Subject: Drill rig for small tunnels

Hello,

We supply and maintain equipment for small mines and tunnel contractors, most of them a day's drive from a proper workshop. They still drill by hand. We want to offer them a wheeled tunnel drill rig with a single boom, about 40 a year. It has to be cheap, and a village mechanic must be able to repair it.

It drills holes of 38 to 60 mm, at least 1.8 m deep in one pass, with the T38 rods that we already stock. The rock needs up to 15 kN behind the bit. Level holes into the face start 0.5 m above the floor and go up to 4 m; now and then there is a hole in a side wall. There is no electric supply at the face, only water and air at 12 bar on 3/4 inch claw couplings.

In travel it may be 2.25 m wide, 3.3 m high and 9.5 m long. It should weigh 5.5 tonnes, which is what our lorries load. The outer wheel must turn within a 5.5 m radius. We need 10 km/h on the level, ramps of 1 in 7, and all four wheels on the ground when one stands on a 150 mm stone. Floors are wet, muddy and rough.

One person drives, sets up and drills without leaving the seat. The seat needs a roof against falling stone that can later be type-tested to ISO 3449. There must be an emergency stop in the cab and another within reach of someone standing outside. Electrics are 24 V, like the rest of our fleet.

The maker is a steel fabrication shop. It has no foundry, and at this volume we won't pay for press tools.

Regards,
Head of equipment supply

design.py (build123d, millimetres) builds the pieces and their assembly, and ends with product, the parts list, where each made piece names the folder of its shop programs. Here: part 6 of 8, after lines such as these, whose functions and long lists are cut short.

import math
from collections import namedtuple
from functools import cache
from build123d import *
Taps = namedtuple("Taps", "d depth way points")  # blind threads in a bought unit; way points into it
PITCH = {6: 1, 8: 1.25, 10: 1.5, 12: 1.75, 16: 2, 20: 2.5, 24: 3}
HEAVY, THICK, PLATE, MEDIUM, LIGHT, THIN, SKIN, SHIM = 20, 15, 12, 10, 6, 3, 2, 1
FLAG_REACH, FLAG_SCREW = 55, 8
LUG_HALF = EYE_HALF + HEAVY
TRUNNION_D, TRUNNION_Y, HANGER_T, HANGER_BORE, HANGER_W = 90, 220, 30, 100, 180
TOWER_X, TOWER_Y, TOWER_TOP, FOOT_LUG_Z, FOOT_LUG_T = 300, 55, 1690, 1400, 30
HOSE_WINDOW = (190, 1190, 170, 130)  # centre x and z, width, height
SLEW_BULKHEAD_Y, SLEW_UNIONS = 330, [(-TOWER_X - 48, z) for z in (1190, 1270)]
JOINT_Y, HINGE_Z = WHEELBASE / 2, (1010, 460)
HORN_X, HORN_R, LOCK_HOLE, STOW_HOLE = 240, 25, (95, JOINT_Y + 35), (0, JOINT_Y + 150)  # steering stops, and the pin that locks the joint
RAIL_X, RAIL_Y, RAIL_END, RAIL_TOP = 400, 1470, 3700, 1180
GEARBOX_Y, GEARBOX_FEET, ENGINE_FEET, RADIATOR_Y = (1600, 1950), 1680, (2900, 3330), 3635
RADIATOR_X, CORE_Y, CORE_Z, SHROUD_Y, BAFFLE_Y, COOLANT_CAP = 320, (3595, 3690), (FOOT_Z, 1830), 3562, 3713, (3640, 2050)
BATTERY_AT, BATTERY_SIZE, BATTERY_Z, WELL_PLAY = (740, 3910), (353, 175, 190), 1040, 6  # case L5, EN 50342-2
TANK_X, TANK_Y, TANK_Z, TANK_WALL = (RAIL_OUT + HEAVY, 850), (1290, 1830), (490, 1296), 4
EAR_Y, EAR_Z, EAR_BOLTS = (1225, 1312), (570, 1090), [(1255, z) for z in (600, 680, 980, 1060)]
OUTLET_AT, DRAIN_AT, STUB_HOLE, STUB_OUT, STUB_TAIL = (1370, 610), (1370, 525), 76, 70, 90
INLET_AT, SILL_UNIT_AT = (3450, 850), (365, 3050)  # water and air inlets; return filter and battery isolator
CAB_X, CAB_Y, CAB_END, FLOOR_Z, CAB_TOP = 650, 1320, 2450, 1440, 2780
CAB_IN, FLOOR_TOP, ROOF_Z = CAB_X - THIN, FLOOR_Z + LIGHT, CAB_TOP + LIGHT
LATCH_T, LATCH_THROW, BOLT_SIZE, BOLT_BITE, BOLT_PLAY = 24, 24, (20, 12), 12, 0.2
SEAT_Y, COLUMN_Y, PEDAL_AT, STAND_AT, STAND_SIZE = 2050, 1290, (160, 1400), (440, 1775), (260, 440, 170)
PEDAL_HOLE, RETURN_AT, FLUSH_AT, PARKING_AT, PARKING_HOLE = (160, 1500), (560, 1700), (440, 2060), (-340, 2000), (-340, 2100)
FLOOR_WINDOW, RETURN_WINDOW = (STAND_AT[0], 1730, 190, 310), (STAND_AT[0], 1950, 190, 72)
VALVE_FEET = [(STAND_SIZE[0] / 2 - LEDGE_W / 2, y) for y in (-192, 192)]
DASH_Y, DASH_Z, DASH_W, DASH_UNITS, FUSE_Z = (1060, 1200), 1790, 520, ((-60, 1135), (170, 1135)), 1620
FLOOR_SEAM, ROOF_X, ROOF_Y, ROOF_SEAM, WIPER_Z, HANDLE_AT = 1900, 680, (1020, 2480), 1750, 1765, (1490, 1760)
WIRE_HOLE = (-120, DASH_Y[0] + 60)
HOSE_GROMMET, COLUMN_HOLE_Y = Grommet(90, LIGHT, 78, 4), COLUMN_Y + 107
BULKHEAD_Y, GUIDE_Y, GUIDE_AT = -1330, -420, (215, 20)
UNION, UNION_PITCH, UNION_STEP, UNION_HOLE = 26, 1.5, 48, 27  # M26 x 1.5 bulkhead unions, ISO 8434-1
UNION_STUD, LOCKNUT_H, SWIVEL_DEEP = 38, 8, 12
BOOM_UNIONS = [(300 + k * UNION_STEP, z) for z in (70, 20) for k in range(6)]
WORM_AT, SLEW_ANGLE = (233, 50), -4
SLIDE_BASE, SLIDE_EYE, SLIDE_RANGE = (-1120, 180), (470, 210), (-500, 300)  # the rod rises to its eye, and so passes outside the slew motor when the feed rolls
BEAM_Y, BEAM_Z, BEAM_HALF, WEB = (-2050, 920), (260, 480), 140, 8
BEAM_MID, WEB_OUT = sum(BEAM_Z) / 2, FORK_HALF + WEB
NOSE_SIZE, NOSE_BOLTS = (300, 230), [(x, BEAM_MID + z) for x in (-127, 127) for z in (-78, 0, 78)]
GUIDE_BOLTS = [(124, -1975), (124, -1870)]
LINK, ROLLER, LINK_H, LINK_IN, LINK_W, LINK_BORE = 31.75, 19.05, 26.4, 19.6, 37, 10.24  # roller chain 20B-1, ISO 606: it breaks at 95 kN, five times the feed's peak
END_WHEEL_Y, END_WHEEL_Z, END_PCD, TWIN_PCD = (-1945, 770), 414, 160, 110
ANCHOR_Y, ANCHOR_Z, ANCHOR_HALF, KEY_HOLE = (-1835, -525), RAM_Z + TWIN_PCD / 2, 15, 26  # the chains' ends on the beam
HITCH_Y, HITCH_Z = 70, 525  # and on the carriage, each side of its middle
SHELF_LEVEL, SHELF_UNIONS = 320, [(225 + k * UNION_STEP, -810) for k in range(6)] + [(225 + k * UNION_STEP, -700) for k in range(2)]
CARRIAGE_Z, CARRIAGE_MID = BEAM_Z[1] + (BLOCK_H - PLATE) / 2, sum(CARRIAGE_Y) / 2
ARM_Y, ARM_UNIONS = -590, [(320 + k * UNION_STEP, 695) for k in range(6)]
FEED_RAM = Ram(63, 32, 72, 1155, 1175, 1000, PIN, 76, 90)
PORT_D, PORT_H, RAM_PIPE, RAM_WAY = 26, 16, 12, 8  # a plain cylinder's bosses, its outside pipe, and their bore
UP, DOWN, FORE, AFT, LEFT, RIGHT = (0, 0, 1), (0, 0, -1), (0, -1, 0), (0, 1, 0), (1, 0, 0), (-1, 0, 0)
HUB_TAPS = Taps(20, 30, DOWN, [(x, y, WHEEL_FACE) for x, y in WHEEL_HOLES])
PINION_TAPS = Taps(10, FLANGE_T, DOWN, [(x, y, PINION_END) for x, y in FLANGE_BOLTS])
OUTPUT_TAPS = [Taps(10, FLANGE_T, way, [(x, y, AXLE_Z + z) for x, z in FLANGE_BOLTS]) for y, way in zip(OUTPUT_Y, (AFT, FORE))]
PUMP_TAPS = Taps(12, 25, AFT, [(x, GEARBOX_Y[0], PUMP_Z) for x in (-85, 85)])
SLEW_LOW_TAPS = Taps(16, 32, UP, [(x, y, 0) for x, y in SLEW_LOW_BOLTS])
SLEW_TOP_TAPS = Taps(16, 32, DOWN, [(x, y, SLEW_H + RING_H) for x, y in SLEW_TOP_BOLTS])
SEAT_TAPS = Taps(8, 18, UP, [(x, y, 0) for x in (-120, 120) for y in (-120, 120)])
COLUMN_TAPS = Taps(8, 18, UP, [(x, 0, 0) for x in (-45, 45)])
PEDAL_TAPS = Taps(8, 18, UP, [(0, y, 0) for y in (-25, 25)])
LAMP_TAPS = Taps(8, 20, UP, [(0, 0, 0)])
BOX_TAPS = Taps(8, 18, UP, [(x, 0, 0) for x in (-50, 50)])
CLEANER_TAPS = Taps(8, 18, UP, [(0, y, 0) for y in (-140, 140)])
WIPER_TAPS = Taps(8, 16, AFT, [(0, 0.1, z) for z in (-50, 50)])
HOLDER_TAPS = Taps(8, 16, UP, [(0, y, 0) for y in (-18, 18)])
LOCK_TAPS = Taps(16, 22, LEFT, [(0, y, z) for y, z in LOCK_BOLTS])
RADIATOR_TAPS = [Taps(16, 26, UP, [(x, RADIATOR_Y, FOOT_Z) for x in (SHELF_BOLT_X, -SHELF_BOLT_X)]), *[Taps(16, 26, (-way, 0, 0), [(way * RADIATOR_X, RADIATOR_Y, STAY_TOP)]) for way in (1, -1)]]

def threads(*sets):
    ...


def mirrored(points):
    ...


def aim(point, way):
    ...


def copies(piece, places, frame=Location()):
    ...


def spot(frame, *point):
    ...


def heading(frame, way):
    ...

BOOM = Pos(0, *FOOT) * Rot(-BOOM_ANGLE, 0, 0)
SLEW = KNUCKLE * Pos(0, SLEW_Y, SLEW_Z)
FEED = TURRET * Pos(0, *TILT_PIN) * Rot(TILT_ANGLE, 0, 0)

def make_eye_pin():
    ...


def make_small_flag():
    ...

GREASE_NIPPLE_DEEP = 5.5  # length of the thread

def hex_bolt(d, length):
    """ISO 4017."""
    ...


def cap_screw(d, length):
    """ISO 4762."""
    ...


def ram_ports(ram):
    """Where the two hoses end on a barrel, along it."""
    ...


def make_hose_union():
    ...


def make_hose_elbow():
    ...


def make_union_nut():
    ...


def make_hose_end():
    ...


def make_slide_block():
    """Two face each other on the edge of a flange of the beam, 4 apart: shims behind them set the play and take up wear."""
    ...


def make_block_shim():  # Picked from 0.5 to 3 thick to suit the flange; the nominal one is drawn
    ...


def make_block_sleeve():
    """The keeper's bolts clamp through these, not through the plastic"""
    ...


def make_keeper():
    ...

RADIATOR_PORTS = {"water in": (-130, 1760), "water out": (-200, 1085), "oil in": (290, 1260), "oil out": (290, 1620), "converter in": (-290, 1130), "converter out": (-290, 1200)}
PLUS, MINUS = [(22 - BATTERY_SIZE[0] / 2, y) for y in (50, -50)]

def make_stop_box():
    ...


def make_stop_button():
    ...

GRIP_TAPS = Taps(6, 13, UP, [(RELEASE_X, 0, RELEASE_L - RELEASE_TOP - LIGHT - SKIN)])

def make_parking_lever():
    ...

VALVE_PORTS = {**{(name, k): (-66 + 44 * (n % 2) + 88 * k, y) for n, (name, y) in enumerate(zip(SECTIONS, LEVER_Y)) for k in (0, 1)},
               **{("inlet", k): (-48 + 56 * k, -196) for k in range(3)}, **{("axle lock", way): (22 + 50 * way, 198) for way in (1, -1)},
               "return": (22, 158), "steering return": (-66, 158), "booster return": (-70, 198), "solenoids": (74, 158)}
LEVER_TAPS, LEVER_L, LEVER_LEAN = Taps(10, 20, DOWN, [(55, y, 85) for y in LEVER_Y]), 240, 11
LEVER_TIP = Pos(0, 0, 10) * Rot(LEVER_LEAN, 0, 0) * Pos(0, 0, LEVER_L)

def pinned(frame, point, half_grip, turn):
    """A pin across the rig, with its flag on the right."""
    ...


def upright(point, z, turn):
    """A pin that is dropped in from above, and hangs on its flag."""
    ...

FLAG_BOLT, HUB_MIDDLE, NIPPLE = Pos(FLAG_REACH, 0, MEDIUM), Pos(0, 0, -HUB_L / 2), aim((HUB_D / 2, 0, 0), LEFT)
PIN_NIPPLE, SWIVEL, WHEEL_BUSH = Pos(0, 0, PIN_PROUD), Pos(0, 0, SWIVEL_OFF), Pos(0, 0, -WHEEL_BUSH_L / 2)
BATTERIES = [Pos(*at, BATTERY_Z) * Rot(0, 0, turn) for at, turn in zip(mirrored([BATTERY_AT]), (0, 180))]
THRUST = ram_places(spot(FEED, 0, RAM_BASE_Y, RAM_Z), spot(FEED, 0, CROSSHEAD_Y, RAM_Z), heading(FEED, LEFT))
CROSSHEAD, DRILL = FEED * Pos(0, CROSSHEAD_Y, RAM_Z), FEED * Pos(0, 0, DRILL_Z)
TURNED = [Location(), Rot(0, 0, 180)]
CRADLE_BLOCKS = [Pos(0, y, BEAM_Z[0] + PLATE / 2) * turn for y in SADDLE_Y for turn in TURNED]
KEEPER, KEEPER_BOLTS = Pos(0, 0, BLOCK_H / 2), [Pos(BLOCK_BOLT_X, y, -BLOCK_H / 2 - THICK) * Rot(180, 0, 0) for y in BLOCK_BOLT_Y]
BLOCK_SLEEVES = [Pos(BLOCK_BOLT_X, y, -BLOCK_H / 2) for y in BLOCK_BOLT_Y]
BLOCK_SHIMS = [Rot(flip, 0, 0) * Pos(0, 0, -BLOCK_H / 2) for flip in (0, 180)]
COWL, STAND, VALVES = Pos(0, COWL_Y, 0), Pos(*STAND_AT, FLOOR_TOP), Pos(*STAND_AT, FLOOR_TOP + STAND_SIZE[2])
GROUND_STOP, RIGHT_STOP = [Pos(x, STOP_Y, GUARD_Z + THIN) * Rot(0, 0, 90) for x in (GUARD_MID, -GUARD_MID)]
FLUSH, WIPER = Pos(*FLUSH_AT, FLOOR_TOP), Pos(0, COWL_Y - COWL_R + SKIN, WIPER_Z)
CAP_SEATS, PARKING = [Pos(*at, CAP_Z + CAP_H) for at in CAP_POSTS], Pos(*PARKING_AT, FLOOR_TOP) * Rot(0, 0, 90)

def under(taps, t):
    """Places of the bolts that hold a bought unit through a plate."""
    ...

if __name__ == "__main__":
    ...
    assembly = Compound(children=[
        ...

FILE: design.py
        *copies(hex_bolt(12, 25), [Pos(x, y, BEAM_Z[1] + PLATE) for x, y in mirrored(GUIDE_BOLTS)], FEED),  # Bolt M12x25
        *copies(cap_screw(16, 35), [aim((x, BEAM_Y[0] - HEAVY - THICK, z), FORE) for x, z in NOSE_BOLTS], FEED),  # Screw M16x35
        *copies(make_hose_elbow(), [Pos(x, y, SHELF_LEVEL + PLATE) * TURNED[y > SHELF_UNIONS[0][1]] for x, y in SHELF_UNIONS], FEED),  # Hose elbow
        *copies(make_union_nut(), [aim((x, y, SHELF_LEVEL), DOWN) for x, y in SHELF_UNIONS], FEED),  # Union nut
        *copies(make_hose_end(), [aim((x, y, SHELF_LEVEL), DOWN) * SWIVEL for x, y in SHELF_UNIONS], FEED),  # Hose end
        *copies(make_slide_block(), [at * shim * Pos(0, 0, SHIM) for at in CRADLE_BLOCKS for shim in BLOCK_SHIMS], FEED),  # Slide block
        *copies(make_block_shim(), [at * shim for at in CRADLE_BLOCKS for shim in BLOCK_SHIMS], FEED),  # Block shim
        *copies(make_block_sleeve(), [at * bolt for at in CRADLE_BLOCKS for bolt in BLOCK_SLEEVES], FEED),  # Block sleeve
        *copies(make_keeper(), [at * KEEPER for at in CRADLE_BLOCKS], FEED),  # Keeper
        *copies(hex_bolt(12, 60), [at * bolt for at in CRADLE_BLOCKS for bolt in KEEPER_BOLTS], FEED),  # Bolt M12x60
        (pin := pinned(FEED, SLIDE_EYE, LUG_HALF, 0)) * make_eye_pin(),  # Eye pin
        pin * make_small_flag(),  # Small flag
        pin * FLAG_BOLT * hex_bolt(FLAG_SCREW, 20),  # Bolt M8x20
        (pin := upright(STOW_HOLE, HINGE_Z[0], 0)) * make_eye_pin(),  # Eye pin
        pin * make_small_flag(),  # Small flag
        pin * FLAG_BOLT * hex_bolt(FLAG_SCREW, 20),  # Bolt M8x20
        PARKING * make_parking_lever(),  # Parking lever
        *copies(hex_bolt(12, 20), [aim((way * TANK_X[0], *at), (way, 0, 0)) for way in (1, -1) for at in EAR_BOLTS]),  # Bolt M12x20
        *copies(hex_bolt(10, 20), [Pos(*at, MEDIUM) for at in mirrored(VALVE_FEET)], VALVES),  # Bolt M10x20
        *copies(hex_bolt(8, 20), under(BOX_TAPS, LIGHT), PARKING),  # Bolt M8x20
        *copies(make_hose_union(), [aim((x, SLEW_BULKHEAD_Y - PLATE, z), FORE) for x, z in SLEW_UNIONS]),  # Hose union
        *copies(make_union_nut(), [aim((x, SLEW_BULKHEAD_Y, z), AFT) for x, z in SLEW_UNIONS]),  # Union nut
        *copies(make_hose_end(), [aim((x, SLEW_BULKHEAD_Y, z), AFT) * SWIVEL for x, z in SLEW_UNIONS]),  # Hose end
        RIGHT_STOP * make_stop_box(),  # Stop box
        RIGHT_STOP * make_stop_button(),  # Stop button
        *copies(hex_bolt(8, 16), under(BOX_TAPS, THIN), RIGHT_STOP),  # Bolt M8x16
    ])

    def named(piece, first, last=None):
        return [f"{piece}-{k}" for k in range(first, (last or first) + 1)]

    def put(names, frame, way, travel):
        return {"put": names, "from": heading(frame, way), "travel": travel}

    def led(names, frame, *moves):
        return {"put": names, "path": [heading(frame, move) for move in moves]}

    def bushed(name, unit, bushes, places):
        """A cylinder, with the bushes pressed into its eyes."""
        return {"group": f"{name} cylinder", "steps": [{"put": unit}, put(bushes, places[0], UP, 160)]}

    def block_set(k, near, far):
        """Two slide blocks and their shims, threaded on three sleeves."""
        blocks, shims = named("Slide block", 2 * k - 1, 2 * k), named("Block shim", 2 * k - 1, 2 * k)
        return {"group": f"slide blocks {k}", "steps": [{"put": blocks[:1]}, put(named("Block sleeve", 3 * k - 2, 3 * k), FEED, far, 50), put(blocks[1:], FEED, far, 50),
                                                       put(shims[:1], FEED, near, 30), put(shims[1:], FEED, far, 30)]}

    def joined(how, one, *others):
        return [[one, other, how] for other in others]

    def made(folder, material, finish):
        return {"folder": folder, "material": material, "finish": finish}

    def bought(name, finish, material, kilograms, tapped=None):
        return {"bought": name, "finish": finish, "material": material, "grams": round(1000 * kilograms), **({"threads": tapped} if tapped else {})}

    def union_thread(depth):
        return [{"male": False, "d": UNION, "pitch": UNION_PITCH, "from": [0, 0, 0], "to": [0, 0, depth]}]

    def joint(name, kind, on, moves, frame, point, axis, limits=None, **more):
        return {"name": name, "type": kind, "on": on, "moves": moves, "at": spot(frame, *point), "axis": heading(frame, axis), **({"range": list(limits)} if limits else {}), **more}

    def ram_joints(name, on, places, ram):
        out = (places[1].position - places[0].position).length - ram.closed
        return [joint(f"{name} barrel", "hinge", on, f"{name} barrel", places[0], (0, 0, 0), UP),
                joint(f"{name} rod", "slide", f"{name} barrel", f"{name} rod", places[1], (0, 0, 0), LEFT, (-out, ram.stroke - out))]

    def slam_joints(name, carriers, places, slam, case, bolt):
        return [joint(f"{hand} {name}", "slide", on, f"{hand} {name}", place, (slam.knob, slam.y, slam.z + BOLT_SIZE[1] / 2), LEFT, (0, LATCH_THROW), holds_by=[f"{case}-{k}", f"{bolt}-{k}"])
                for k, hand, on, place in zip((1, 2), ("left", "right"), carriers, places)]

    def ram_loop(name, link, places):
        return {"between": [f"{name} rod", link], "at": spot(places[1], 0, 0, 0), "axis": heading(places[1], UP)}

    def drive(name, fixed, moving, rated, peak, speed, brake=True):
        return {"joint": name, "by": [fixed, moving], "rated": rated, "peak": peak, "speed": speed, "brake": brake}

    def line(d, *stops, finish="black rubber"):
        """A hose or lead through (body, point) stops; a third entry sets its direction there."""
        points = [Vector(s[1]) for s in stops]
        ways = [Vector(s[2]) if len(s) > 2 else (points[k] - points[max(k - 1, 0)] + (0, 0, 1e-6)).normalized() * (k > 0) + (points[min(k + 1, len(stops) - 1)] - points[k] + (0, 0, 1e-6)).normalized() * (k + 1 < len(stops))
                for k, s in enumerate(stops)]
        return {"d": d, "finish": finish, "through": [[s[0], list(p), list(w.normalized())] for s, p, w in zip(stops, points, ways)]}

    def on(body, frame, point, way):
        return body, spot(frame, *point), heading(frame, way)

    def hanging(body, points, across, outward):
        """One hose of a bundle whose middle runs through points, set off across the rig and square to its run."""
        points = [Vector(p) for p in points]
        runs = [(points[min(k + 1, len(points) - 1)] - points[max(k - 1, 0)]).normalized() for k in range(len(points))]
        return [(body, p + Vector(across, 0, 0) + Vector(0, -w.Z, w.Y) * outward) for p, w in zip(points, runs)]

    def port(body, place, ram, turn, k, way, high=42):
        return on(body, place * Rot(turn, 0, 0), (ram_ports(ram)[k], ram.tube / 2 + high, 0), (0, way, 0))

    HOSE, TAIL, GAP = 24, 70, 27  # a wrapped hose, a fitting's length, and the spacing in a bundle
    LONG_LOOP = [(370, -1430, 2270), (340, -1540, 1880), (325, -1810, 1690), (330, -2200, 1810), (335, -2390, 2230), (335, -2415, 2750)]
    DRILL_LOOP = [(385, -2620, 3220), (420, -2530, 2880), (480, -2630, 2640), (505, -2780, 2880), (495, -2760, 3380)]
    BOOM_LOOP = [(400, -1030, 2110), (370, -1110, 1760), (345, -1080, 1470), (320, -910, 1385), (270, -790, 1600)]
    DRILL_PORTS = [((52, -330, 20), RIGHT), ((52, -280, -15), RIGHT), ((0, -120, 0), FORE), ((-140, -520, 25), FORE), ((-140, -520, -15), FORE), ((-56, -980, 0), LEFT)]
    BOOM_LINES = {k: (name, n) for name, unions in (("percussion", (0, 1)), ("rotation", (4, 3)), ("feed", (6, 7)), ("slide", (8, 9)), ("tilt", (10, 11))) for n, k in enumerate(unions)}

    # Over the steering joint the bundle lies in an S, which takes up full lock either way.
    JOINT_LOOP = [("rear frame", (275, 1585, 1305)), ("rear frame", (205, 1410, 1335)), ("rear frame", (130, 1260, 1280)), ("front frame", (-50, 1120, 1170)), ("front frame", (50, 950, 1160)), ("front frame", (175, 830, 1235))]

    def over_the_joint(across, outward):
        middle = [Vector(p) for p in ((*FLOOR_WINDOW[:2], 1305), *[p for _, p in JOINT_LOOP], (HOSE_WINDOW[0], 760, 1250))]
        sides = [Vector(UP).cross(ahead - behind).normalized() for behind, ahead in zip(middle, middle[2:])]
        return [(body, Vector(p) + beside * across + (0, 0, outward)) for (body, p), beside in zip(JOINT_LOOP, sides)]

    def under_the_valves(name, way):
        """A hose's way between its port on the valve bank and the window under it in the cab's floor."""
        x, y = VALVE_PORTS[name]
        x, y = STAND_AT[0] + x, STAND_AT[1] + y
        _, middle, _, length = FLOOR_WINDOW if y < FLOOR_SEAM else RETURN_WINDOW
        room = length / 2 - (24 if name == "return" else 16)
        return [("rear frame", (x, y, VALVE_Z), way), ("rear frame", (x, min(max(y, middle - room), middle + room), FLOOR_Z), way)][::-way[2]]

    def from_valves(name, across, outward):
        return [*under_the_valves(name, DOWN), *to_the_front(across, outward)]

    def to_the_front(across, outward):
        """Over the steering joint, and through the pedestal."""
        return [*over_the_joint(across, outward),
                ("front frame", (HOSE_WINDOW[0] + across, 640, 1250 + outward), FORE), ("front frame", (HOSE_WINDOW[0] + across, TOWER_Y, HOSE_WINDOW[1] + outward), FORE)]

    def up_the_boom(across, outward):
        return [("front frame", (200 + across, -90 + outward, 1380), UP), ("front frame", (210 + across, -130 + outward, 1620 + outward)),
                on("boom", BOOM, (GUIDE_AT[0] + across, GUIDE_Y, GUIDE_AT[1] + outward), FORE)]

    def flush_port(x, y, way):
        return [on("rear frame", FLUSH, (13 * x, 13 * y, z), way) for z in (0, -30)][::-way[2]]

    def supply(k):
        """The drill's air and water come from the flush valve, all else from the valve bank."""
        (x, z), across, outward = BOOM_UNIONS[k], (k % 4 - 1.5) * GAP, (k // 4 - 1) * GAP
        start = [*flush_port(1 if k == 5 else -1, -1, DOWN), ("rear frame", (380 + across, 1870, 1255))] if k in (2, 5) else under_the_valves(BOOM_LINES[k], DOWN)
        start += to_the_front(across, outward)
        return line(HOSE, *start, *up_the_boom(across, outward), *hanging("boom", BOOM_LOOP[::-1], across * 1.2, -outward * 1.4), on("boom", BOOM, (x, BULKHEAD_Y + TAIL, z), FORE))

    def off_the_boom(k):
        return on("boom", BOOM, (BOOM_UNIONS[k][0], BULKHEAD_Y - PLATE - TAIL, BOOM_UNIONS[k][1]), FORE)

    def to_the_feed(k):
        return line(HOSE, off_the_boom(k), *hanging("boom", LONG_LOOP[:4], (k % 3 - 1) * GAP, (k // 3 - 1) * GAP), *hanging("cradle", LONG_LOOP[3:], (k % 3 - 1) * GAP, (k // 3 - 1) * GAP)[1:],
                    on("beam", FEED, (*SHELF_UNIONS[k], SHELF_LEVEL - TAIL), UP))

    def to_the_carriage(k):
        loop = hanging("beam", DRILL_LOOP, (k % 3 - 1) * 36, (k // 3 - 0.5) * 44)
        return line(HOSE, on("beam", FEED, (SHELF_UNIONS[k][0], SHELF_UNIONS[k][1] - 80, SHELF_LEVEL + PLATE + 45), FORE), *loop[:3], *[("carriage", p) for _, p in loop[3:]],
                    on("carriage", FEED, (ARM_UNIONS[k][0], ARM_Y - PLATE - TAIL, ARM_UNIONS[k][1]), AFT))

    def to_the_drill(k):
        (x, z), (point, way) = ARM_UNIONS[k], DRILL_PORTS[k]
        round_the_back = [[], [], [on("carriage", DRILL, (150, 30, -20), RIGHT)], [on("carriage", DRILL, (60, -200, 95), RIGHT)], [on("carriage", DRILL, (60, -30, 60), RIGHT)],
                          [on("carriage", DRILL, (100, -330, 130), (-1, -0.5, 0)), on("carriage", DRILL, (-215, -780, 95), FORE)]][k]
        return line(20, on("carriage", FEED, (x, ARM_Y + TAIL, z), AFT), *round_the_back, on("carriage", DRILL, point, way))

    def to_the_feed_ram(k):
        x, y = SHELF_UNIONS[6 + k]
        return line(18, on("beam", FEED, (x, y + 80, SHELF_LEVEL + PLATE + 45), AFT), on("beam", FEED, (150, 50, BEAM_MID + 11 - 22 * k), AFT), on("beam", FEED, (WEB_OUT, 335 + 15 * k, BEAM_MID + 11 - 22 * k), (-1, 1.2, 0)),
                    port("beam", THRUST[0], FEED_RAM, 90, 1 - k, -1, PORT_H))

    def to_a_cylinder(k, body, place, ram, turn, *via):
        return line(18, off_the_boom(k), *hanging("boom", LONG_LOOP[:3], -2 * GAP, (k - 9.5) * 20), *[(body, Vector(p) + (0, 30 * (k % 2), 0)) for p in via], port(body, place, ram, turn, k % 2, -1))

    def to_the_pedestal(k):
        x, z = SLEW_UNIONS[k]
        return line(HOSE, *from_valves(("slew", k), -2.5 * GAP, (k - 1.5) * GAP)[:6], ("front frame", (-300, 850, z - 20)), ("front frame", (x, SLEW_BULKHEAD_Y + TAIL, z), FORE))

    def to_the_slew(k):
        x, (union_x, union_z) = -250 + 32 * k, SLEW_UNIONS[k]
        return line(HOSE, ("front frame", (union_x, SLEW_BULKHEAD_Y - PLATE - TAIL, union_z), FORE), ("front frame", (union_x + 4, 50 * k, 1310 + 50 * k)), ("front frame", (-230, -110 + 30 * k, 1560)),
                    on("boom", BOOM, (-158, GUIDE_Y, 10 - 30 * k), FORE), ("boom", (-165 + 14 * k, -760, 1700 - 30 * k)), ("boom", (-175 + 28 * k, -1075, 1480)), ("boom", (-205 + 30 * k, -1370, 1790)),
                    ("knuckle", (x + 10, -1380, 2500), UP), on("knuckle", SLEW, (x - 10, WORM_AT[0], WORM_AT[1] - 58), UP))

    def from_the_inlet(way):
        """Water on the left, air on the right: inside the rail, and up through the cab's floor."""
        under_the_engine = [(way * x, y, z) for x, y, z in ((250, 3380, 850), (200, 3000, 880), (215, 2810, 915), (300, 2740, 935), (300, 2500, 1030))]
        across = [(270, 2250, 1200), (400, 2110, 1270)] if way > 0 else [(-230, 2300, 1270), (0, 2200, 1300), (330, 2090, 1270)]
        return line(HOSE, ("rear frame", (way * (RAIL_X - TAIL), *INLET_AT), (-way, 0, 0)), *rear(*under_the_engine, *across), *flush_port(way, 1, UP))

    def cooler_port(name, way=AFT):
        x, z = RADIATOR_PORTS[name]
        return "rear frame", (x, SHROUD_Y - 15, z), way

    def under_the_column(x, y, z, way):
        """Between a port of the steering unit and the grommet behind it."""
        return [("rear frame", (x, COLUMN_Y + 50, FLOOR_TOP + z), (0, -way[2], 0)), *[("rear frame", (x, COLUMN_HOLE_Y + y, level), way) for level in (FLOOR_TOP + 5, FLOOR_Z - 10)]][::-way[2]]

    def under_a_pedal(x, y, hand=1):
        return [("rear frame", (hand * PEDAL_AT[0] + x, PEDAL_AT[1] + 60, FLOOR_TOP + 22 + y), AFT), *[("rear frame", (hand * PEDAL_HOLE[0] + x, PEDAL_HOLE[1] + y, z), DOWN) for z in (FLOOR_TOP, FLOOR_Z - 10)]]

    def stub_end(way, outlet):
        """Where a hose sits on a tank's outlet or return elbow."""
        if outlet:
            return "rear frame", (way * (TANK_X[0] - STUB_OUT), OUTLET_AT[0], OUTLET_AT[1] + STUB_TAIL), UP
        return "rear frame", (way * RETURN_AT[0], RETURN_AT[1] + STUB_TAIL, TANK_Z[1] + TANK_WALL + STUB_OUT), AFT

    def rear(*points):
        return [("rear frame", p) for p in points]

    def lead(d, *points, finish="black rubber"):
        return line(d, *[("rear frame", p) for p in points], finish=finish)

    FUSE_OUT, VALVE_Z = (0, DASH_Y[0] + 30, FUSE_Z - 65), FLOOR_TOP + STAND_SIZE[2]
    PUMP_Y = [GEARBOX_Y[0] - 55 - 85 * k for k in range(3)]
    TO_THE_REAR = [FUSE_OUT, (-110, 1120, 1510), (*WIRE_HOLE, FLOOR_TOP), (WIRE_HOLE[0] - 5, WIRE_HOLE[1] + 15, 1395), (-170, 1260, 1360), (-270, 1700, 1350), (-290, 2600, 1300)]
    LAMP_LEAD = [(100, DASH_Y[0] + 30, FUSE_Z), (330, 1200, 1630), (560, 1325, 1700), (585, 1345, 1850), (585, 1345, 2050), (585, 1345, 2500), (570, 1335, 2660), (490, 1290, 2715)]
    (LEFT_PLUS, RIGHT_PLUS), (LEFT_MINUS, RIGHT_MINUS) = [[spot(at, *pole, BATTERY_SIZE[2] - 20) for at in BATTERIES] for pole in (PLUS, MINUS)]
    CHAIN_TOP, CHAIN_LOW = END_WHEEL_Z + END_PCD / 2, END_WHEEL_Z - END_PCD / 2

    def chain_run(end, twin, anchor, way):
        """From the carriage round an end wheel and a twin wheel to the beam: the carriage moves twice as far as the ram."""
        out, back = (0, way, 0), (0, -way, 0)
        return line(12, on("carriage", FEED, (0, CARRIAGE_MID + way * (HITCH_Y + LINK), HITCH_Z), out), on("carriage", FEED, (0, CARRIAGE_MID + way * 215, CHAIN_TOP), out),
                    on("beam", FEED, (0, end, CHAIN_TOP), out), on("beam", FEED, (0, end + way * END_PCD / 2, END_WHEEL_Z), DOWN),
                    on("beam", FEED, (0, end, CHAIN_LOW), back), on("feed ram", CROSSHEAD, (0, twin, -TWIN_PCD / 2), back), on("feed ram", CROSSHEAD, (0, twin - way * TWIN_PCD / 2, 0), UP),
                    on("feed ram", CROSSHEAD, (0, twin, TWIN_PCD / 2), out), on("beam", FEED, (0, anchor - way * LINK, ANCHOR_Z), out), finish="blackened steel")

    TEAL, YELLOW, FRAME, BLUE, GLASS_TINT = "#0e9c96 paint", "#f6b60a paint", "#35383d paint", "#1668d2 paint", "clear"
    S355, DC01 = "structural steel S355", "steel DC01"
    UNION_THREAD = [{"male": True, "d": UNION, "pitch": UNION_PITCH, "from": [0, 0, 0], "to": [0, 0, -UNION_STUD]}]
    LIFT_BARREL_UNIT = "hydraulic cylinder 125/70 x 480, 160 bar, with counterbalance valves that hold to 210 bar"
    KNUCKLE_BARREL_UNIT = "hydraulic cylinder 110/56 x 550, 160 bar, with counterbalance valves that hold to 210 bar"
    TILT_BARREL_UNIT = "hydraulic cylinder 90/50 x 590, 160 bar, with greased eyes and counterbalance valves that hold to 210 bar"
    SLIDE_BARREL_UNIT = "hydraulic cylinder 70/45 x 810, 160 bar, with greased eyes and lock valve"
    FEED_BARREL_UNIT = "hydraulic cylinder 63/32 x 1000, double-acting, with pipe to the rod side, threaded rod end, 160 bar"

    STEERING_BARREL_UNIT = "hydraulic cylinder 63/35 x 290, double-acting, 160 bar, with pipe to the rod side and greased eyes"
    LOCK_UNIT = "axle lock hydraulic cylinder 70/63 x 125, single-acting with return spring and pilot-operated check valve, holds 250 bar"
    SLEW_HOUSING_UNIT = "enclosed worm reducer slew drive, 400 mm ring, 62:1, 8 kN m, with hydraulic orbital motor 200 cm3"
    ROCK_DRILL_UNIT = "hydraulic rock drill 10 kW, 60 Hz, 66 L/min, with 500 N m hydraulic rotation motor of 230 cm3 a turn, water flushing head, T38 shank"
    TYRE_UNIT = "loader wheel 16/70-24, E-3 tyre on its rim"
    FRONT_AXLE_UNIT = "drive axle with differential, planetary hub reducers and disc brakes, 14:1"
    FRONT_CARDAN_UNIT = "cardan shaft with three joints, two slip splines and self-aligning centre bearing, 1260 mm, 2 kN m"
    GEARBOX_UNIT = "power pack: 60 kW four-cylinder diesel engine with 24 V starter motor and alternator, torque converter, powershift gearbox and parking brake"
    STOP_BOX_UNIT = "emergency stop station, 40 mm head, twist release, 2 NC, 24 V"
    WORK_LAMP_UNIT = "LED work lamp 24 V 40 W"
    DOOR_LATCH_UNIT = "sprung slam latch, 24 mm throw, with inside knob and an arm for the outside release"
    HANDLE_UNIT = "outside door handle with sliding grip and lock, 24 mm travel"
    HOLDER_UNIT = "sprung hold-open latch for a cab door, 24 mm throw, with release knob"
    FLAP_LATCH_UNIT = "weld-on paddle slam latch, sprung, 24 mm throw"
    ADHESIVE = "polyurethane glazing adhesive, black"
    DOOR_HINGE_UNIT = "weld-on leaf hinge 90 mm with stop"
    WIPER_MOTOR_UNIT = "wiper gear motor 24 V 30 W, 50 degree sweep, M10 spindle"
    STRUT_TUBE_UNIT = "gas spring with eyes 8-18-150-450"
    WHEELS = [f"{end} {hand} wheel" for end in ("front", "rear") for hand in ("left", "right")]
    CATCHES = ["left latch", "right latch", "left holder", "right holder", "right flap latch"]

    product = {
        "name": "Wheeled tunnel drill rig",
        "yearly": 40,
        "pieces": {
            "Main pin": made("main_pin", "alloy steel 42CrMo4", "steel"),
            "Short pin": made("short_pin", "alloy steel 42CrMo4", "steel"),
            "Knuckle pin": made("knuckle_pin", "alloy steel 42CrMo4", "steel"),
            "Ram pin": made("ram_pin", "alloy steel 42CrMo4", "steel"),
            "Wheel pin": made("wheel_pin", "alloy steel 42CrMo4", "steel"),
            "Eye pin": made("eye_pin", "alloy steel 42CrMo4", "steel"),
            "Middle pin": made("middle_pin", "alloy steel 42CrMo4", "steel"),
            "Long pin": made("long_pin", "alloy steel 42CrMo4", "steel"),
            "Main flag": made("main_flag", S355, "zinc steel"),
            "Small flag": made("small_flag", S355, "zinc steel"),
            "Pivot hub": made("pivot_hub", S355, TEAL),
            "Hinge hub": made("hinge_hub", S355, FRAME),
            "Pivot bush": made("pivot_bush", "phosphor bronze", "bronze"),
            "Short boss": made("short_boss", S355, TEAL),
            "Knuckle boss": made("knuckle_boss", S355, TEAL),
            "Long boss": made("long_boss", S355, TEAL),
            "Wheel spacer": made("wheel_spacer", S355, "zinc steel"),
            "Ram spacer": made("ram_spacer", S355, "zinc steel"),
            "Grease nipple": bought("grease nipple M10x1, DIN 71412 A, straight", "zinc steel", "zinc steel", 0.0061, [{"male": True, "d": 10, "pitch": 1, "from": [0, 0, -GREASE_NIPPLE_DEEP], "to": [0, 0, 0]}]),
            "Tension nut": {"bought": "ISO4032 M16"},
            "Lift barrel": bought(LIFT_BARREL_UNIT, "#7d838c paint", "steel", 43),
            "Lift rod": bought(LIFT_BARREL_UNIT, "chrome", "steel, hard chromed", 36),
            "Knuckle barrel": bought(KNUCKLE_BARREL_UNIT, "black paint", "steel", 36),
            "Knuckle rod": bought(KNUCKLE_BARREL_UNIT, "chrome", "steel, hard chromed", 20),
            "Tilt barrel": bought(TILT_BARREL_UNIT, TEAL, "steel", 21),
            "Tilt rod": bought(TILT_BARREL_UNIT, "chrome", "steel, hard chromed", 15),
            "Slide barrel": bought(SLIDE_BARREL_UNIT, TEAL, "steel", 17),
            "Slide rod": bought(SLIDE_BARREL_UNIT, "chrome", "steel, hard chromed", 16),
            "Feed barrel": bought(FEED_BARREL_UNIT, TEAL, "steel", 11),
            "Feed rod": bought(FEED_BARREL_UNIT, "chrome", "steel, hard chromed", 8, [{"male": True, "d": 24, "pitch": 3, "from": [0, 0, 0], "to": [HANGER_T, 0, 0]}]),
            "Steering barrel": bought(STEERING_BARREL_UNIT, "black paint", "steel", 6),
            "Steering rod": bought(STEERING_BARREL_UNIT, "chrome", "steel, hard chromed", 5),
            "Hose union": bought("bulkhead hose tail DN16, M26 x 1.5, with ferrule", "zinc steel", "steel", 0.3, UNION_THREAD),
            "Hose elbow": bought("bulkhead hose tail DN16, M26 x 1.5, 90 degrees, with ferrule", "zinc steel", "steel", 0.38, UNION_THREAD),
            "Union nut": bought("bulkhead lock nut M26 x 1.5, ISO 8434-1", "zinc steel", "steel", 0.037, union_thread(LOCKNUT_H)),
            "Hose end": bought("hose tail DN16 with sealing cone, swivel nut M26 x 1.5 and ferrule", "zinc steel", "steel", 0.22, union_thread(SWIVEL_DEEP)),
            "Boom side": made("boom_side", S355, TEAL),
            "Boom doubler": made("boom_doubler", S355, TEAL),
            "Boom flange": made("boom_flange", S355, TEAL),
            "Boom diaphragm": made("boom_diaphragm", S355, TEAL),
            "Lift lug": made("lift_lug", S355, TEAL),
            "Boom top lug": made("boom_top_lug", S355, TEAL),
            "Boom bulkhead": made("boom_bulkhead", S355, TEAL),
            "Hose guide": made("hose_guide", S355, TEAL),
            "Hose eye": made("hose_eye", S355, TEAL),
            "Knuckle cheek": made("knuckle_cheek", S355, TEAL),
            "Knuckle nose": made("knuckle_nose", S355, TEAL),
            "Knuckle web": made("knuckle_web", S355, TEAL),
            "Knuckle flange": made("knuckle_flange", S355, TEAL),
            "Slew housing": bought(SLEW_HOUSING_UNIT, "black paint", "cast iron", 42, threads(SLEW_LOW_TAPS)),
            "Slew ring": bought(SLEW_HOUSING_UNIT, "black paint", "steel", 24, threads(SLEW_TOP_TAPS)),
            "Slew worm": bought(SLEW_HOUSING_UNIT, "steel", "steel", 6),
            "Slew motor": bought(SLEW_HOUSING_UNIT, BLUE, "cast iron", 8),
            "Post flange": made("post_flange", S355, TEAL),
            "Post cheek": made("post_cheek", S355, TEAL),
            "Post web": made("post_web", S355, TEAL),
            "Post gusset": made("post_gusset", S355, TEAL),
            "Cradle side": made("cradle_side", S355, TEAL),
            "Cradle floor": made("cradle_floor", S355, TEAL),
            "Cradle front": made("cradle_front", S355, TEAL),
            "Saddle": made("saddle", S355, TEAL),
            "Saddle gusset": made("saddle_gusset", S355, TEAL),
            "Tilt lug": made("tilt_lug", S355, TEAL),
            "Slide block": made("slide_block", "acetal (POM)", "#e8e2c4 plastic"),
            "Block shim": made("block_shim", "stainless steel 304", "steel"),
            "Block sleeve": made("block_sleeve", S355, "zinc steel"),
            "Keeper": made("keeper", S355, "#7c7f84 paint"),
            "Front web": made("front_web", S355, "white paint"),
            "Rear web": made("rear_web", S355, "white paint"),
            "Front rail": made("front_rail", S355, "white paint"),
            "Rear rail": made("rear_rail", S355, "white paint"),
            "Runner": made("runner", S355, "white paint"),
            "Beam nose": made("beam_nose", S355, "white paint"),
            "Beam tail": made("beam_tail", S355, "white paint"),
            "Tension bridge": made("tension_bridge", S355, "white paint"),
            "Axle washer": made("axle_washer", S355, "zinc steel"),
            "Runner rib": made("runner_rib", S355, "white paint"),
            "Cylinder rest": made("cylinder_rest", S355, "white paint"),
            "Anchor lug": made("anchor_lug", S355, "white paint"),
            "End link": bought("inner link of roller chain 20B-1", "blackened steel", "steel", 0.12),
            "Chain pin": bought("shoulder screw 10 x 50, M8, ISO 7379", "blackened steel", "alloy steel", 0.045, [{"male": True, "d": 8, "pitch": 1.25, "from": [0, 0, 0], "to": [0, 0, -13]}]),
            "Feed stop": made("feed_stop", S355, "white paint"),
            "Slide lug": made("slide_lug", S355, "white paint"),
            "Hose shelf": made("hose_shelf", S355, "white paint"),
            "Nose plate": made("nose_plate", S355, TEAL),
            "Spike": made("spike", "alloy steel 42CrMo4", TEAL),
            "Rod guide": made("rod_guide", S355, "black paint"),
            "Guide foot": made("guide_foot", S355, "black paint"),
            "Guide gusset": made("guide_gusset", S355, "black paint"),
            "End wheel": made("end_wheel", "alloy steel 42CrMo4", "blackened steel"),
            "Twin wheel": made("twin_wheel", "alloy steel 42CrMo4", "blackened steel"),
            "Wheel bush": bought("wrapped composite bush 35 x 39 x 30", "tin-plated steel", "mild steel strip with sintered bronze and PTFE lining", 0.052),
            "Eye bush": bought("wrapped bronze bush with grease holes 35 x 39 x 50", "bronze", "phosphor bronze", 0.09),
            "Large eye bush": bought("wrapped bronze bush with grease holes 50 x 55 x 50", "bronze", "phosphor bronze", 0.16),
            "Tension axle": made("tension_axle", "alloy steel 42CrMo4", "steel"),
            "Tension screw": {"bought": "ROD M16x250"},
            "Crosshead cheek": made("crosshead_cheek", S355, TEAL),
            "Crosshead shoe": made("crosshead_shoe", "acetal (POM)", "#e8e2c4 plastic"),
            "Crosshead nut": made("crosshead_nut", S355, TEAL),
            "Feed chain": bought("roller chain 20B-1, simplex, 3.7 kg a metre, with connecting links", "blackened steel", "steel", 12.5),
            "Carriage foot": made("carriage_foot", S355, TEAL),
            "Carriage wall": made("carriage_wall", S355, TEAL),
            "Carriage rib": made("carriage_rib", S355, TEAL),
            "Carriage top": made("carriage_top", S355, TEAL),
            "Chain lug": made("chain_lug", S355, TEAL),
            "Hose arm": made("hose_arm", S355, TEAL),
            "Rock drill": bought(ROCK_DRILL_UNIT, BLUE, "alloy steel", 88),
            "Drill collar": bought(ROCK_DRILL_UNIT, "#d9d39a plastic", "polyurethane", 0.5),
            "Shank": bought(ROCK_DRILL_UNIT, "blackened steel", "alloy steel", 3.5),
            "Tyre": bought(TYRE_UNIT, "#3a3b3d rubber", "rubber NR", 92),
            "Rim": bought(TYRE_UNIT, YELLOW, "steel", 52),
            "Front axle": bought(FRONT_AXLE_UNIT, FRAME, "cast steel", 150),
            "Rear axle": bought(FRONT_AXLE_UNIT, FRAME, "cast steel", 155),
            "Wheel hub": bought(FRONT_AXLE_UNIT, FRAME, "cast steel", 62, threads(HUB_TAPS)),
            "Brake caliper": bought(FRONT_AXLE_UNIT, "#d3202a paint", "cast iron", 9),
            "Pinion": bought(FRONT_AXLE_UNIT, "steel", "alloy steel", 3, threads(PINION_TAPS)),
            "Front cardan": bought(FRONT_CARDAN_UNIT, FRAME, "steel", 6),
            "Slip yoke": bought(FRONT_CARDAN_UNIT, FRAME, "steel", 2.4),
            "Carrier insert": bought(FRONT_CARDAN_UNIT, "steel", "bearing steel", 0.7),
            "Middle cardan": bought(FRONT_CARDAN_UNIT, FRAME, "steel", 1.3),
            "Slip tube": bought(FRONT_CARDAN_UNIT, FRAME, "steel", 4.5),
            "Slip shaft": bought(FRONT_CARDAN_UNIT, "steel", "alloy steel", 3.3),
            "Cardan cross": bought(FRONT_CARDAN_UNIT, "steel", "alloy steel", 0.5),
            "Carrier bearing": bought(FRONT_CARDAN_UNIT, FRAME, "cast iron", 3),
            "Rear cardan": bought("close-coupled cardan shaft with two joints and slip spline, 210 mm, 2 kN m", FRAME, "steel", 5),
            "Gearbox": bought(GEARBOX_UNIT, "#4a4e55 paint", "cast iron", 285, threads(PUMP_TAPS)),
            "Output shaft": bought(GEARBOX_UNIT, "steel", "alloy steel", 6, threads(*OUTPUT_TAPS)),
            "Engine": bought(GEARBOX_UNIT, "#3d4f66 paint", "cast iron", 350),
            "Radiator": bought("radiator 640 x 860 for water, hydraulic oil and converter oil, with steel frame, full shroud and raised filler", "black paint", "aluminium", 58, threads(*RADIATOR_TAPS)),
            "Engine mount": bought("load ring 70 x 20 of a two-piece rubber mount, 60 Shore A", "black rubber", "rubber NR", 0.08),
            "Engine mount cap": bought("rebound ring with steel sleeve 24 x 65 and washer, for a two-piece mount", "blackened steel", "steel", 0.35),
            "Pump": bought("triple gear pump 40/40/32 cm3, 200 bar, common DN63 inlet", BLUE, "cast iron", 24),
            "Return filter": bought("spin-on return filter, 10 micron, 250 L/min, with bypass", BLUE, "aluminium", 2.4, threads(BOX_TAPS)),
            "Isolator": bought("battery isolator switch 24 V 300 A with 250 A starter fuse and 60 A main fuse", "black plastic", "PA6", 0.9, threads(BOX_TAPS)),
            "Inlet coupling": bought("claw coupling 3/4 inch, M26 x 1.5 bulkhead thread, 16 bar", "zinc steel", "steel", 0.3, UNION_THREAD),
            "Front side": made("front_side", S355, FRAME),
            "Front plate": made("front_plate", S355, FRAME),
            "Front gusset": made("front_gusset", S355, FRAME),
            "Deck": made("deck", S355, FRAME),
            "Front bulkhead": made("front_bulkhead", S355, FRAME),
            "Bulkhead brace": made("bulkhead_brace", S355, FRAME),
            "Deck beam": made("deck_beam", S355, FRAME),
            "Tongue rib": made("tongue_rib", S355, FRAME),
            "Axle pad": made("axle_pad", S355, FRAME),
            "Axle clamp": made("axle_clamp", S355, FRAME),
            "Hinge tongue": made("hinge_tongue", S355, FRAME),
            "Steering ears": made("steering_ears", S355, FRAME),
            "Tower front": made("tower_front", S355, FRAME),
            "Tower side": made("tower_side", S355, FRAME),
            "Tower rib": made("tower_rib", S355, FRAME),
            "Tower web": made("tower_web", S355, FRAME),
            "Tower top": made("tower_top", S355, FRAME),
            "Tower back": made("tower_back", S355, FRAME),
            "Slew bulkhead": made("slew_bulkhead", S355, FRAME),
            "Front trim": bought("rubber edge trim for 20 mm plate, by the metre", "black rubber", "rubber NBR", 0.06),
            "Back trim": bought("rubber edge trim for 6 mm plate, by the metre", "black rubber", "rubber NBR", 0.05),
            "Foot lug": made("foot_lug", S355, FRAME),
            "Lift base lug": made("lift_base_lug", S355, FRAME),
            "Rail": made("rail", S355, FRAME),
            "Rear bulkhead": made("rear_bulkhead", S355, FRAME),
            "Hinge fork": made("hinge_fork", S355, FRAME),
            "Steering lug": made("steering_lug", S355, FRAME),
            "Cross member": made("cross_member", S355, FRAME),
            "Rail gusset": made("rail_gusset", S355, FRAME),
            "Axle tie": made("axle_tie", S355, FRAME),
            "Lock barrel": bought(LOCK_UNIT, FRAME, "steel", 13, threads(LOCK_TAPS)),
            "Lock plunger": bought(LOCK_UNIT, "chrome", "steel, hard chromed", 6),
            "Shelf": made("shelf", S355, FRAME),
            "Radiator shelf": made("radiator_shelf", S355, FRAME),
            "Radiator stay": made("radiator_stay", S355, FRAME),
            "Sill": made("sill", S355, FRAME),
            "Frame end": made("frame_end", S355, FRAME),
            "Cab post": made("cab_post", S355, FRAME),
            "Cab gusset": made("cab_gusset", S355, FRAME),
            "Cab yoke": made("cab_yoke", S355, FRAME),
            "Post cap": made("post_cap", S355, FRAME),
            "Cab mount": bought("load ring 70 x 20 of a two-piece rubber mount, 45 Shore A", "black rubber", "rubber NR", 0.08),
            "Cab mount cap": bought("rebound ring with steel sleeve 24 x 46 and washer, for a two-piece mount", "blackened steel", "steel", 0.3),
            "Axle hanger": made("axle_hanger", S355, FRAME),
            "Trunnion bush": made("trunnion_bush", "phosphor bronze", "bronze"),
            "Ballast front": made("ballast_front", S355, FRAME),
            "Ballast back": made("ballast_back", S355, FRAME),
            "Ballast top": made("ballast_top", S355, FRAME),
            "Ballast end": made("ballast_end", S355, FRAME),
            "Lashing eye": made("lashing_eye", S355, FRAME),
            "Battery shelf": made("battery_shelf", S355, FRAME),
            "Battery liner": bought("sponge rubber strip 12 x 4, self-adhesive, by the metre", "black rubber", "EPDM foam", 0.015),
            "Battery": bought("lead-acid battery 12 V 100 Ah, case L5", "black plastic", "PP", 25),
            "Battery cover": made("battery_cover", S355, "black paint"),
            "Lamp post": made("lamp_post", DC01, YELLOW),
            "Tail lamp": bought("rear lamp cluster 24 V 10 W", "#b8201c plastic", "PC", 0.5, threads(BOX_TAPS)),
            "Tank shell": made("tank_shell", S355, FRAME),
            "Tank front": made("tank_front", S355, FRAME),
            "Tank end": made("tank_end", S355, FRAME),
            "Oil tank end": made("oil_tank_end", S355, FRAME),
            "Oil tank front": made("oil_tank_front", S355, FRAME),
            "Tank rib": made("tank_rib", S355, FRAME),
            "Tank bracket": made("tank_bracket", S355, FRAME),
            "Tank ear": made("tank_ear", S355, FRAME),
            "Step tread": made("step_tread", S355, FRAME),
            "Tank inner end": made("tank_inner_end", S355, FRAME),
            "Tank baffle": made("tank_baffle", S355, FRAME),
            "Suction stub": bought("weld-on hose elbow DN63 with screw-on 125 micron strainer", FRAME, "steel", 1.8),
            "Return stub": bought("weld-on hose elbow DN40 with 620 mm drop pipe", FRAME, "steel", 2.7),
            "Fuel stub": bought("weld-on hose elbow DN8", FRAME, "steel", 0.4),
            "Clean-out": bought("weld-on clean-out ring DN150 with gasket and bolted cover", FRAME, "steel", 3.5),
            "Level gauge": bought("weld-pad sight level gauge, 180 mm centres", "steel", "steel", 0.7),
            "Oil gauge": bought("weld-pad sight level gauge, 580 mm centres, with low and full marks", "steel", "steel", 2),
            "Drain plug": bought("weld-on drain boss with plug G1/2", FRAME, "steel", 0.2),
            "Tank lid": made("tank_lid", S355, FRAME),
            "Tank pad": made("tank_pad", S355, FRAME),
            "Filler neck": bought("weld-on filler neck 76 mm with breather cap and dipstick", FRAME, "steel", 1.2),
            "Step": made("step", S355, FRAME),
            "Mudguard": made("mudguard", S355, FRAME),
            "Guard rib": made("guard_rib", S355, FRAME),
            "Grab loop": made("grab_loop", S355, FRAME),
            "Stop box": bought(STOP_BOX_UNIT, "#f2c500 plastic", "PC", 0.25, threads(BOX_TAPS)),
            "Stop button": bought(STOP_BOX_UNIT, "red plastic", "PA6", 0.03),
            "Cowl": made("cowl", DC01, YELLOW),
            "Cowl brow": made("cowl_brow", DC01, YELLOW),
            "Left cowl cheek": made("left_cowl_cheek", DC01, YELLOW),
            "Right cowl cheek": made("right_cowl_cheek", DC01, YELLOW),
            "Cowl bead": made("cowl_bead", DC01, YELLOW),
            "Front floor": made("front_floor", S355, FRAME),
            "Rear floor": made("rear_floor", S355, FRAME),
            "Floor rib": made("floor_rib", S355, FRAME),
            "Floor trim": bought("rubber edge trim for 6 mm plate, by the metre", "black rubber", "rubber NBR", 0.05),
            "Return trim": bought("rubber edge trim for 6 mm plate, by the metre", "black rubber", "rubber NBR", 0.05),
            "Pillar": made("pillar", S355, "black paint"),
            "Roof rail": made("roof_rail", S355, "black paint"),
            "Roof bow": made("roof_bow", S355, "black paint"),
            "Roof horn": made("roof_horn", S355, "black paint"),
            "Cap post": made("cap_post", S355, "black paint"),
            "Screen post": made("screen_post", S355, "black paint"),
            "Mirror stay": made("mirror_stay", S355, "black paint"),
            "Stand end": made("stand_end", S355, "black paint"),
            "Screen header": made("screen_header", DC01, "black paint"),
            "Side sweep": made("side_sweep", DC01, YELLOW),
            "Cab side": made("cab_side", DC01, YELLOW),
            "Side frame": made("side_frame", S355, "black paint"),
            "Cab back": made("cab_back", DC01, YELLOW),
            "Back frame": made("back_frame", S355, "black paint"),
            "Front roof": made("front_roof", S355, "black paint"),
            "Lamp grommet": bought("rubber grommet for a 20 mm hole, 20 x 12, 6 mm panel", "black rubber", "rubber", 0.004),
            "Pedal grommet": bought("rubber grommet for a 32 mm hole, 32 x 24, 6 mm panel", "black rubber", "rubber", 0.009),
            "Loom grommet": bought("rubber grommet for a 50 mm hole, 50 x 38, 6 mm panel", "black rubber", "rubber", 0.02),
            "Hose grommet": bought("rubber grommet for a 90 mm hole, 90 x 78, 6 mm panel", "black rubber", "rubber", 0.035),
            "Rear roof": made("rear_roof", S355, "black paint"),
            "Door stop": made("door_stop", S355, "black paint"),
            "Roof cap": made("roof_cap", "ABS", "#b4b6ba paint"),
            "Cap washer": bought("top-hat sealing washer 13 x 40 x 3 with an 18 mm collar, steel with an EPDM face", "zinc steel", "steel", 0.02),
            "Lifting eye": bought("lifting eye bolt M12, DIN 580", "zinc steel", "steel", 0.17, [{"male": True, "d": 12, "pitch": PITCH[12], "from": [0, 0, 0], "to": [0, 0, -20.5]}]),
            "Lamp hood": made("lamp_hood", DC01, "#b4b6ba paint"),
            "Work lamp": bought(WORK_LAMP_UNIT, "black plastic", "aluminium", 0.8, threads(LAMP_TAPS)),
            "Lamp lens": bought(WORK_LAMP_UNIT, "#eeeeea plastic", "PC", 0.05),
            "Windscreen": bought("wrap-around laminated windscreen, 5 mm", GLASS_TINT, "glass", 18),
            "Quarter glass": bought("toughened glass 198 x 588 x 5", GLASS_TINT, "glass", 1.4),
            "Rear glass": bought("toughened glass 1108 x 568 x 5", GLASS_TINT, "glass", 7.8),
            "Screen bead": bought(f"{ADHESIVE}, 4 mm bead for the windscreen", "black rubber", "polyurethane rubber", 0.5),
            "Quarter bead": bought(f"{ADHESIVE}, 3 mm bead for the quarter glass", "black rubber", "polyurethane rubber", 0.07),
            "Rear bead": bought(f"{ADHESIVE}, 3 mm bead for the rear glass", "black rubber", "polyurethane rubber", 0.16),
            "Door bead": bought(f"{ADHESIVE}, 3 mm bead for the door glass", "black rubber", "polyurethane rubber", 0.1),
            "Door frame": made("door_frame", S355, "black paint"),
            "Door skin": made("door_skin", DC01, YELLOW),
            "Door lining": made("door_lining", "ABS", "#55575e plastic"),
            "Door seal": bought("hollow EPDM sponge bulb seal 16 x 9, self-adhesive, by the metre", "black rubber", "EPDM foam", 0.14),
            "Door latch": bought(DOOR_LATCH_UNIT, "black plastic", "zinc", 0.6),
            "Latch bolt": bought(DOOR_LATCH_UNIT, "zinc steel", "steel", 0.15),
            "Door holder": bought(HOLDER_UNIT, "black plastic", "zinc", 0.6, threads(HOLDER_TAPS)),
            "Holder bolt": bought(HOLDER_UNIT, "zinc steel", "steel", 0.13),
            "Flap latch": bought(FLAP_LATCH_UNIT, "black paint", "steel", 0.8),
            "Flap bolt": bought(FLAP_LATCH_UNIT, "zinc steel", "steel", 0.15),
            "Door glass": bought("toughened door glass, 5 mm", GLASS_TINT, "glass", 6),
            "Door handle": bought(HANDLE_UNIT, "black plastic", "zinc", 0.4, threads(BOX_TAPS)),
            "Handle grip": bought(HANDLE_UNIT, "black plastic", "zinc", 0.2, threads(GRIP_TAPS)),
            "Latch link": bought("shoulder screw 8 x 30, M6, ISO 7379", "blackened steel", "alloy steel", 0.02, [{"male": True, "d": 6, "pitch": 1, "from": [0, 0, 0], "to": [0, 0, -11]}]),
            "Door hinge": bought(DOOR_HINGE_UNIT, "black paint", "steel", 0.25),
            "Flap hinge": bought(DOOR_HINGE_UNIT, YELLOW, "steel", 0.25),
            "Hinge leaf": bought(DOOR_HINGE_UNIT, "black paint", "steel", 0.12),
            "Mirror arm": made("mirror_arm", S355, "black paint"),
            "Mirror": bought("rear-view mirror 250 x 150 with clamp for an 18 mm arm", "#3c3e42 plastic", "PP", 0.8),
            "Handrail": made("handrail", S355, "black paint"),
            "Wiper motor": bought(WIPER_MOTOR_UNIT, "black plastic", "zinc", 1.2, threads(WIPER_TAPS)),
            "Wiper spindle": bought(WIPER_MOTOR_UNIT, "steel", "steel", 0.05, [{"male": True, "d": 10, "pitch": 1.5, "from": [0, -6, 0], "to": [0, -19, 0]}]),
            "Wiper arm": bought("sprung pantograph wiper arm with 500 mm blade", "zinc steel", "steel", 0.4, [{"male": False, "d": 10, "pitch": 1.5, "from": [0, -6, 0], "to": [0, -21, 0]}]),
            "Dashboard": made("dashboard", S355, "black paint"),
            "Gauge panel": bought("instrument cluster 24 V with key switch, hour meter, oil pressure, water and converter temperature gauges", "#3c3e42 plastic", "ABS", 1.2, threads(BOX_TAPS)),
            "Fuse box": bought("fuse and relay box 24 V, 8 blade fuses, stop and starter relays", "black plastic", "PA6", 0.9, threads(BOX_TAPS)),
            "Seat": bought("low suspension seat with head rest, lap belt and seat switch", "#2f3a3d plastic", "steel and foam", 28, threads(SEAT_TAPS)),
            "Steering column": bought("steering column with wheel, gear selector, light switch and hydraulic steering unit with priority valve, 400 cm3", "black plastic", "steel", 13, threads(COLUMN_TAPS)),
            "Brake pedal": bought("floor pedal with hydraulic booster, tandem master cylinder and reservoir, two circuits, 100 bar", "black plastic", "aluminium", 3.2, threads(PEDAL_TAPS)),
            "Parking lever": bought("over-centre parking brake lever with switch", "black paint", "steel", 1.6, threads(BOX_TAPS)),
            "Throttle pedal": bought("floor pedal for a throttle cable, with latch for the working speed", "black plastic", "aluminium", 1.2, threads(PEDAL_TAPS)),
            "Flush valve": bought("twin ball valve block G1/2 for water and air, 16 bar, with line oiler", "zinc steel", "brass", 2.2, threads(BOX_TAPS)),
            "Stand ledge": made("stand_ledge", S355, "black paint"),
            "Stand cover": made("stand_cover", DC01, "black paint"),
            "Bolt M6x10": {"bought": "ISO4017 M6x10"},
            "Valve bank": bought("sectional hand valve, 8 spools, three inlets, 190 L/min, relief at 160 bar, port reliefs, feed pressure control, 24 V dump and axle lock valves", "black paint", "cast iron", 40, threads(LEVER_TAPS)),
            "Valve lever": bought("valve hand lever 250 mm, M10 at both ends", "chrome", "steel", 0.18, [{"male": True, "d": 10, "pitch": 1.5, "from": a, "to": b} for a, b in (([0, 0, 0], [0, 0, -15]), (spot(LEVER_TIP, 0, 0, -15), spot(LEVER_TIP, 0, 0, 0)))]),
            "Lever knob": bought("cylindrical lever knob 26 x 40, M10", "black plastic", "bakelite", 0.025, threads(Taps(10, 15, UP, [(0, 0, -15)]))),
            "Bonnet foot": made("bonnet_foot", DC01, YELLOW),
            "Bonnet arch": made("bonnet_arch", DC01, YELLOW),
            "Bonnet top": made("bonnet_top", DC01, YELLOW),
            "Bonnet tail": made("bonnet_tail", DC01, YELLOW),
            "Bonnet side": made("bonnet_side", DC01, YELLOW),
            "Vent grille": made("vent_grille", S355, "black paint"),
            "Vent tab": made("vent_tab", DC01, YELLOW),
            "Radiator baffle": made("radiator_baffle", DC01, YELLOW),
            "Bonnet panel": made("bonnet_panel", DC01, YELLOW),
            "Flap": made("flap", DC01, YELLOW),
            "Flap stiffener": made("flap_stiffener", S355, YELLOW),
            "Flap rib": made("flap_rib", S355, YELLOW),
            "Strut lug": made("strut_lug", DC01, YELLOW),
            "Strut boss": made("strut_boss", DC01, YELLOW),
            "Strut tube": bought(STRUT_TUBE_UNIT, "black paint", "mild steel S235", 0.133),
            "Strut rod": bought(STRUT_TUBE_UNIT, "chrome", "steel C35", 0.095),
            "Strut screw": bought("shoulder screw 8 x 12, M6, ISO 7379", "blackened steel", "alloy steel", 0.012, [{"male": True, "d": 6, "pitch": 1, "from": [0, 0, 0], "to": [0, 0, -11]}]),
            "Air cleaner": bought("dry air filter with pre-cleaner, 8 inch", "black plastic", "PP", 4.5, threads(CLEANER_TAPS)),
            "Bolt M16x30": {"bought": "ISO4017 M16x30"},
            "Bolt M8x16": {"bought": "ISO4017 M8x16"},
            "Bolt M8x20": {"bought": "ISO4017 M8x20"},
            "Bolt M16x20": {"bought": "ISO4017 M16x20"},
            "Bolt M10x16": {"bought": "ISO4017 M10x16"},
            "Bolt M20x40": {"bought": "ISO4017 M20x40"},
            "Bolt M16x45": {"bought": "ISO4017 M16x45"},
            "Bolt M16x65": {"bought": "ISO4017 M16x65"},
            "Bolt M16x90": {"bought": "ISO4017 M16x90"},
            "Bolt M12x35": {"bought": "ISO4017 M12x35"},
            "Bolt M12x30": {"bought": "ISO4017 M12x30"},
            "Bolt M10x20": {"bought": "ISO4017 M10x20"},
            "Bolt M20x220": {"bought": "ISO4017 M20x220"},
            "Bolt M20x35": {"bought": "ISO4017 M20x35"},
            "Bolt M8x12": {"bought": "ISO4017 M8x12"},
            "Bolt M12x20": {"bought": "ISO4017 M12x20"},
            "Bolt M8x45": {"bought": "ISO4017 M8x45"},
            "Screw M16x45": {"bought": "ISO4762 M16x45", "finish": "blackened steel"},
            "Shoe screw": bought("shoulder screw 10 x 20, M8, ISO 7379", "blackened steel", "alloy steel", 0.026, [{"male": True, "d": 8, "pitch": PITCH[8], "from": [0, 0, 0], "to": [0, 0, -13]}]),
            "Nut M8": {"bought": "ISO4032 M8"},
            "Bolt M12x60": {"bought": "ISO4017 M12x60"},
            "Bolt M12x25": {"bought": "ISO4017 M12x25"},
            "Screw M16x35": {"bought": "ISO4762 M16x35", "finish": "blackened steel"},
        },
        "bodies": {
            "rear frame": ["Rear bulkhead-1"],
            "left steering barrel": ["Steering barrel-1", "Eye bush-1"],
            "left steering rod": ["Steering rod-1", "Eye bush-2"],
            "right steering barrel": ["Steering barrel-2", "Eye bush-3"],
            "right steering rod": ["Steering rod-2", "Eye bush-4"],
            "front frame": ["Slew bulkhead-1", "Front trim-1", "Back trim-1", *named("Hose union", 19, 20), *named("Union nut", 29, 30), *named("Hose end", 29, 30), "Carrier bearing-1", "Carrier insert-1", *named("Bolt M12x30", 1, 2), *named("Axle clamp", 1, 2), *named("Axle pad", 1, 2), *named("Bolt M16x20", 1, 2), *named("Bolt M20x220", 1, 8), *named("Bolt M8x20", 3, 4), "Bolt M8x20-25",
                *named("Brake caliper", 3, 4), *named("Bulkhead brace", 1, 2), "Deck-1", "Deck beam-1", *named("Eye pin", 3, 4), *named("Foot lug", 1, 2), "Front axle-1",
                "Front bulkhead-1", *named("Front gusset", 1, 2), "Front plate-1", *named("Front side", 1, 2), "Grease nipple-1", "Grease nipple-7", *named("Hinge hub", 1, 2),
                *named("Hinge tongue", 1, 2), *named("Lift base lug", 1, 2), "Main flag-5", *named("Pivot bush", 1, 4), "Pivot hub-1", "Short pin-4", *named("Small flag", 3, 4),
                *named("Steering ears", 1, 2), "Tongue rib-1", "Tower back-1", "Tower front-1", "Tower rib-1", *named("Tower side", 1, 2), "Tower top-1", *named("Tower web", 1, 2)],
            "rear axle": [*named("Brake caliper", 1, 2), "Rear axle-1"],
            "left axle lock": ["Lock plunger-1"],
            "right axle lock": ["Lock plunger-2"],
            "rear left wheel": [*named("Bolt M20x35", 17, 24), "Rim-3", "Tyre-3", "Wheel hub-1"],
            "rear right wheel": [*named("Bolt M20x35", 25, 32), "Rim-4", "Tyre-4", "Wheel hub-2"],
            "drive shaft": [*named("Bolt M10x20", 1, 12), "Middle cardan-1", "Output shaft-1", "Pinion-1", "Rear cardan-1"],
            "rear cross": ["Cardan cross-1"],
            "slip tube": ["Slip tube-1"],
            "slip shaft": ["Slip shaft-1"],
            "front cross": ["Cardan cross-2"],
            "front shaft": [*named("Bolt M10x20", 13, 16), "Front cardan-1", "Slip yoke-1", "Cardan cross-3", "Middle cardan-2", "Pinion-2"],  # the joint at the pinion runs straight, so these turn as one
            "front left wheel": [*named("Bolt M20x35", 1, 8), "Rim-1", "Tyre-1", "Wheel hub-3"],
            "front right wheel": [*named("Bolt M20x35", 9, 16), "Rim-2", "Tyre-2", "Wheel hub-4"],
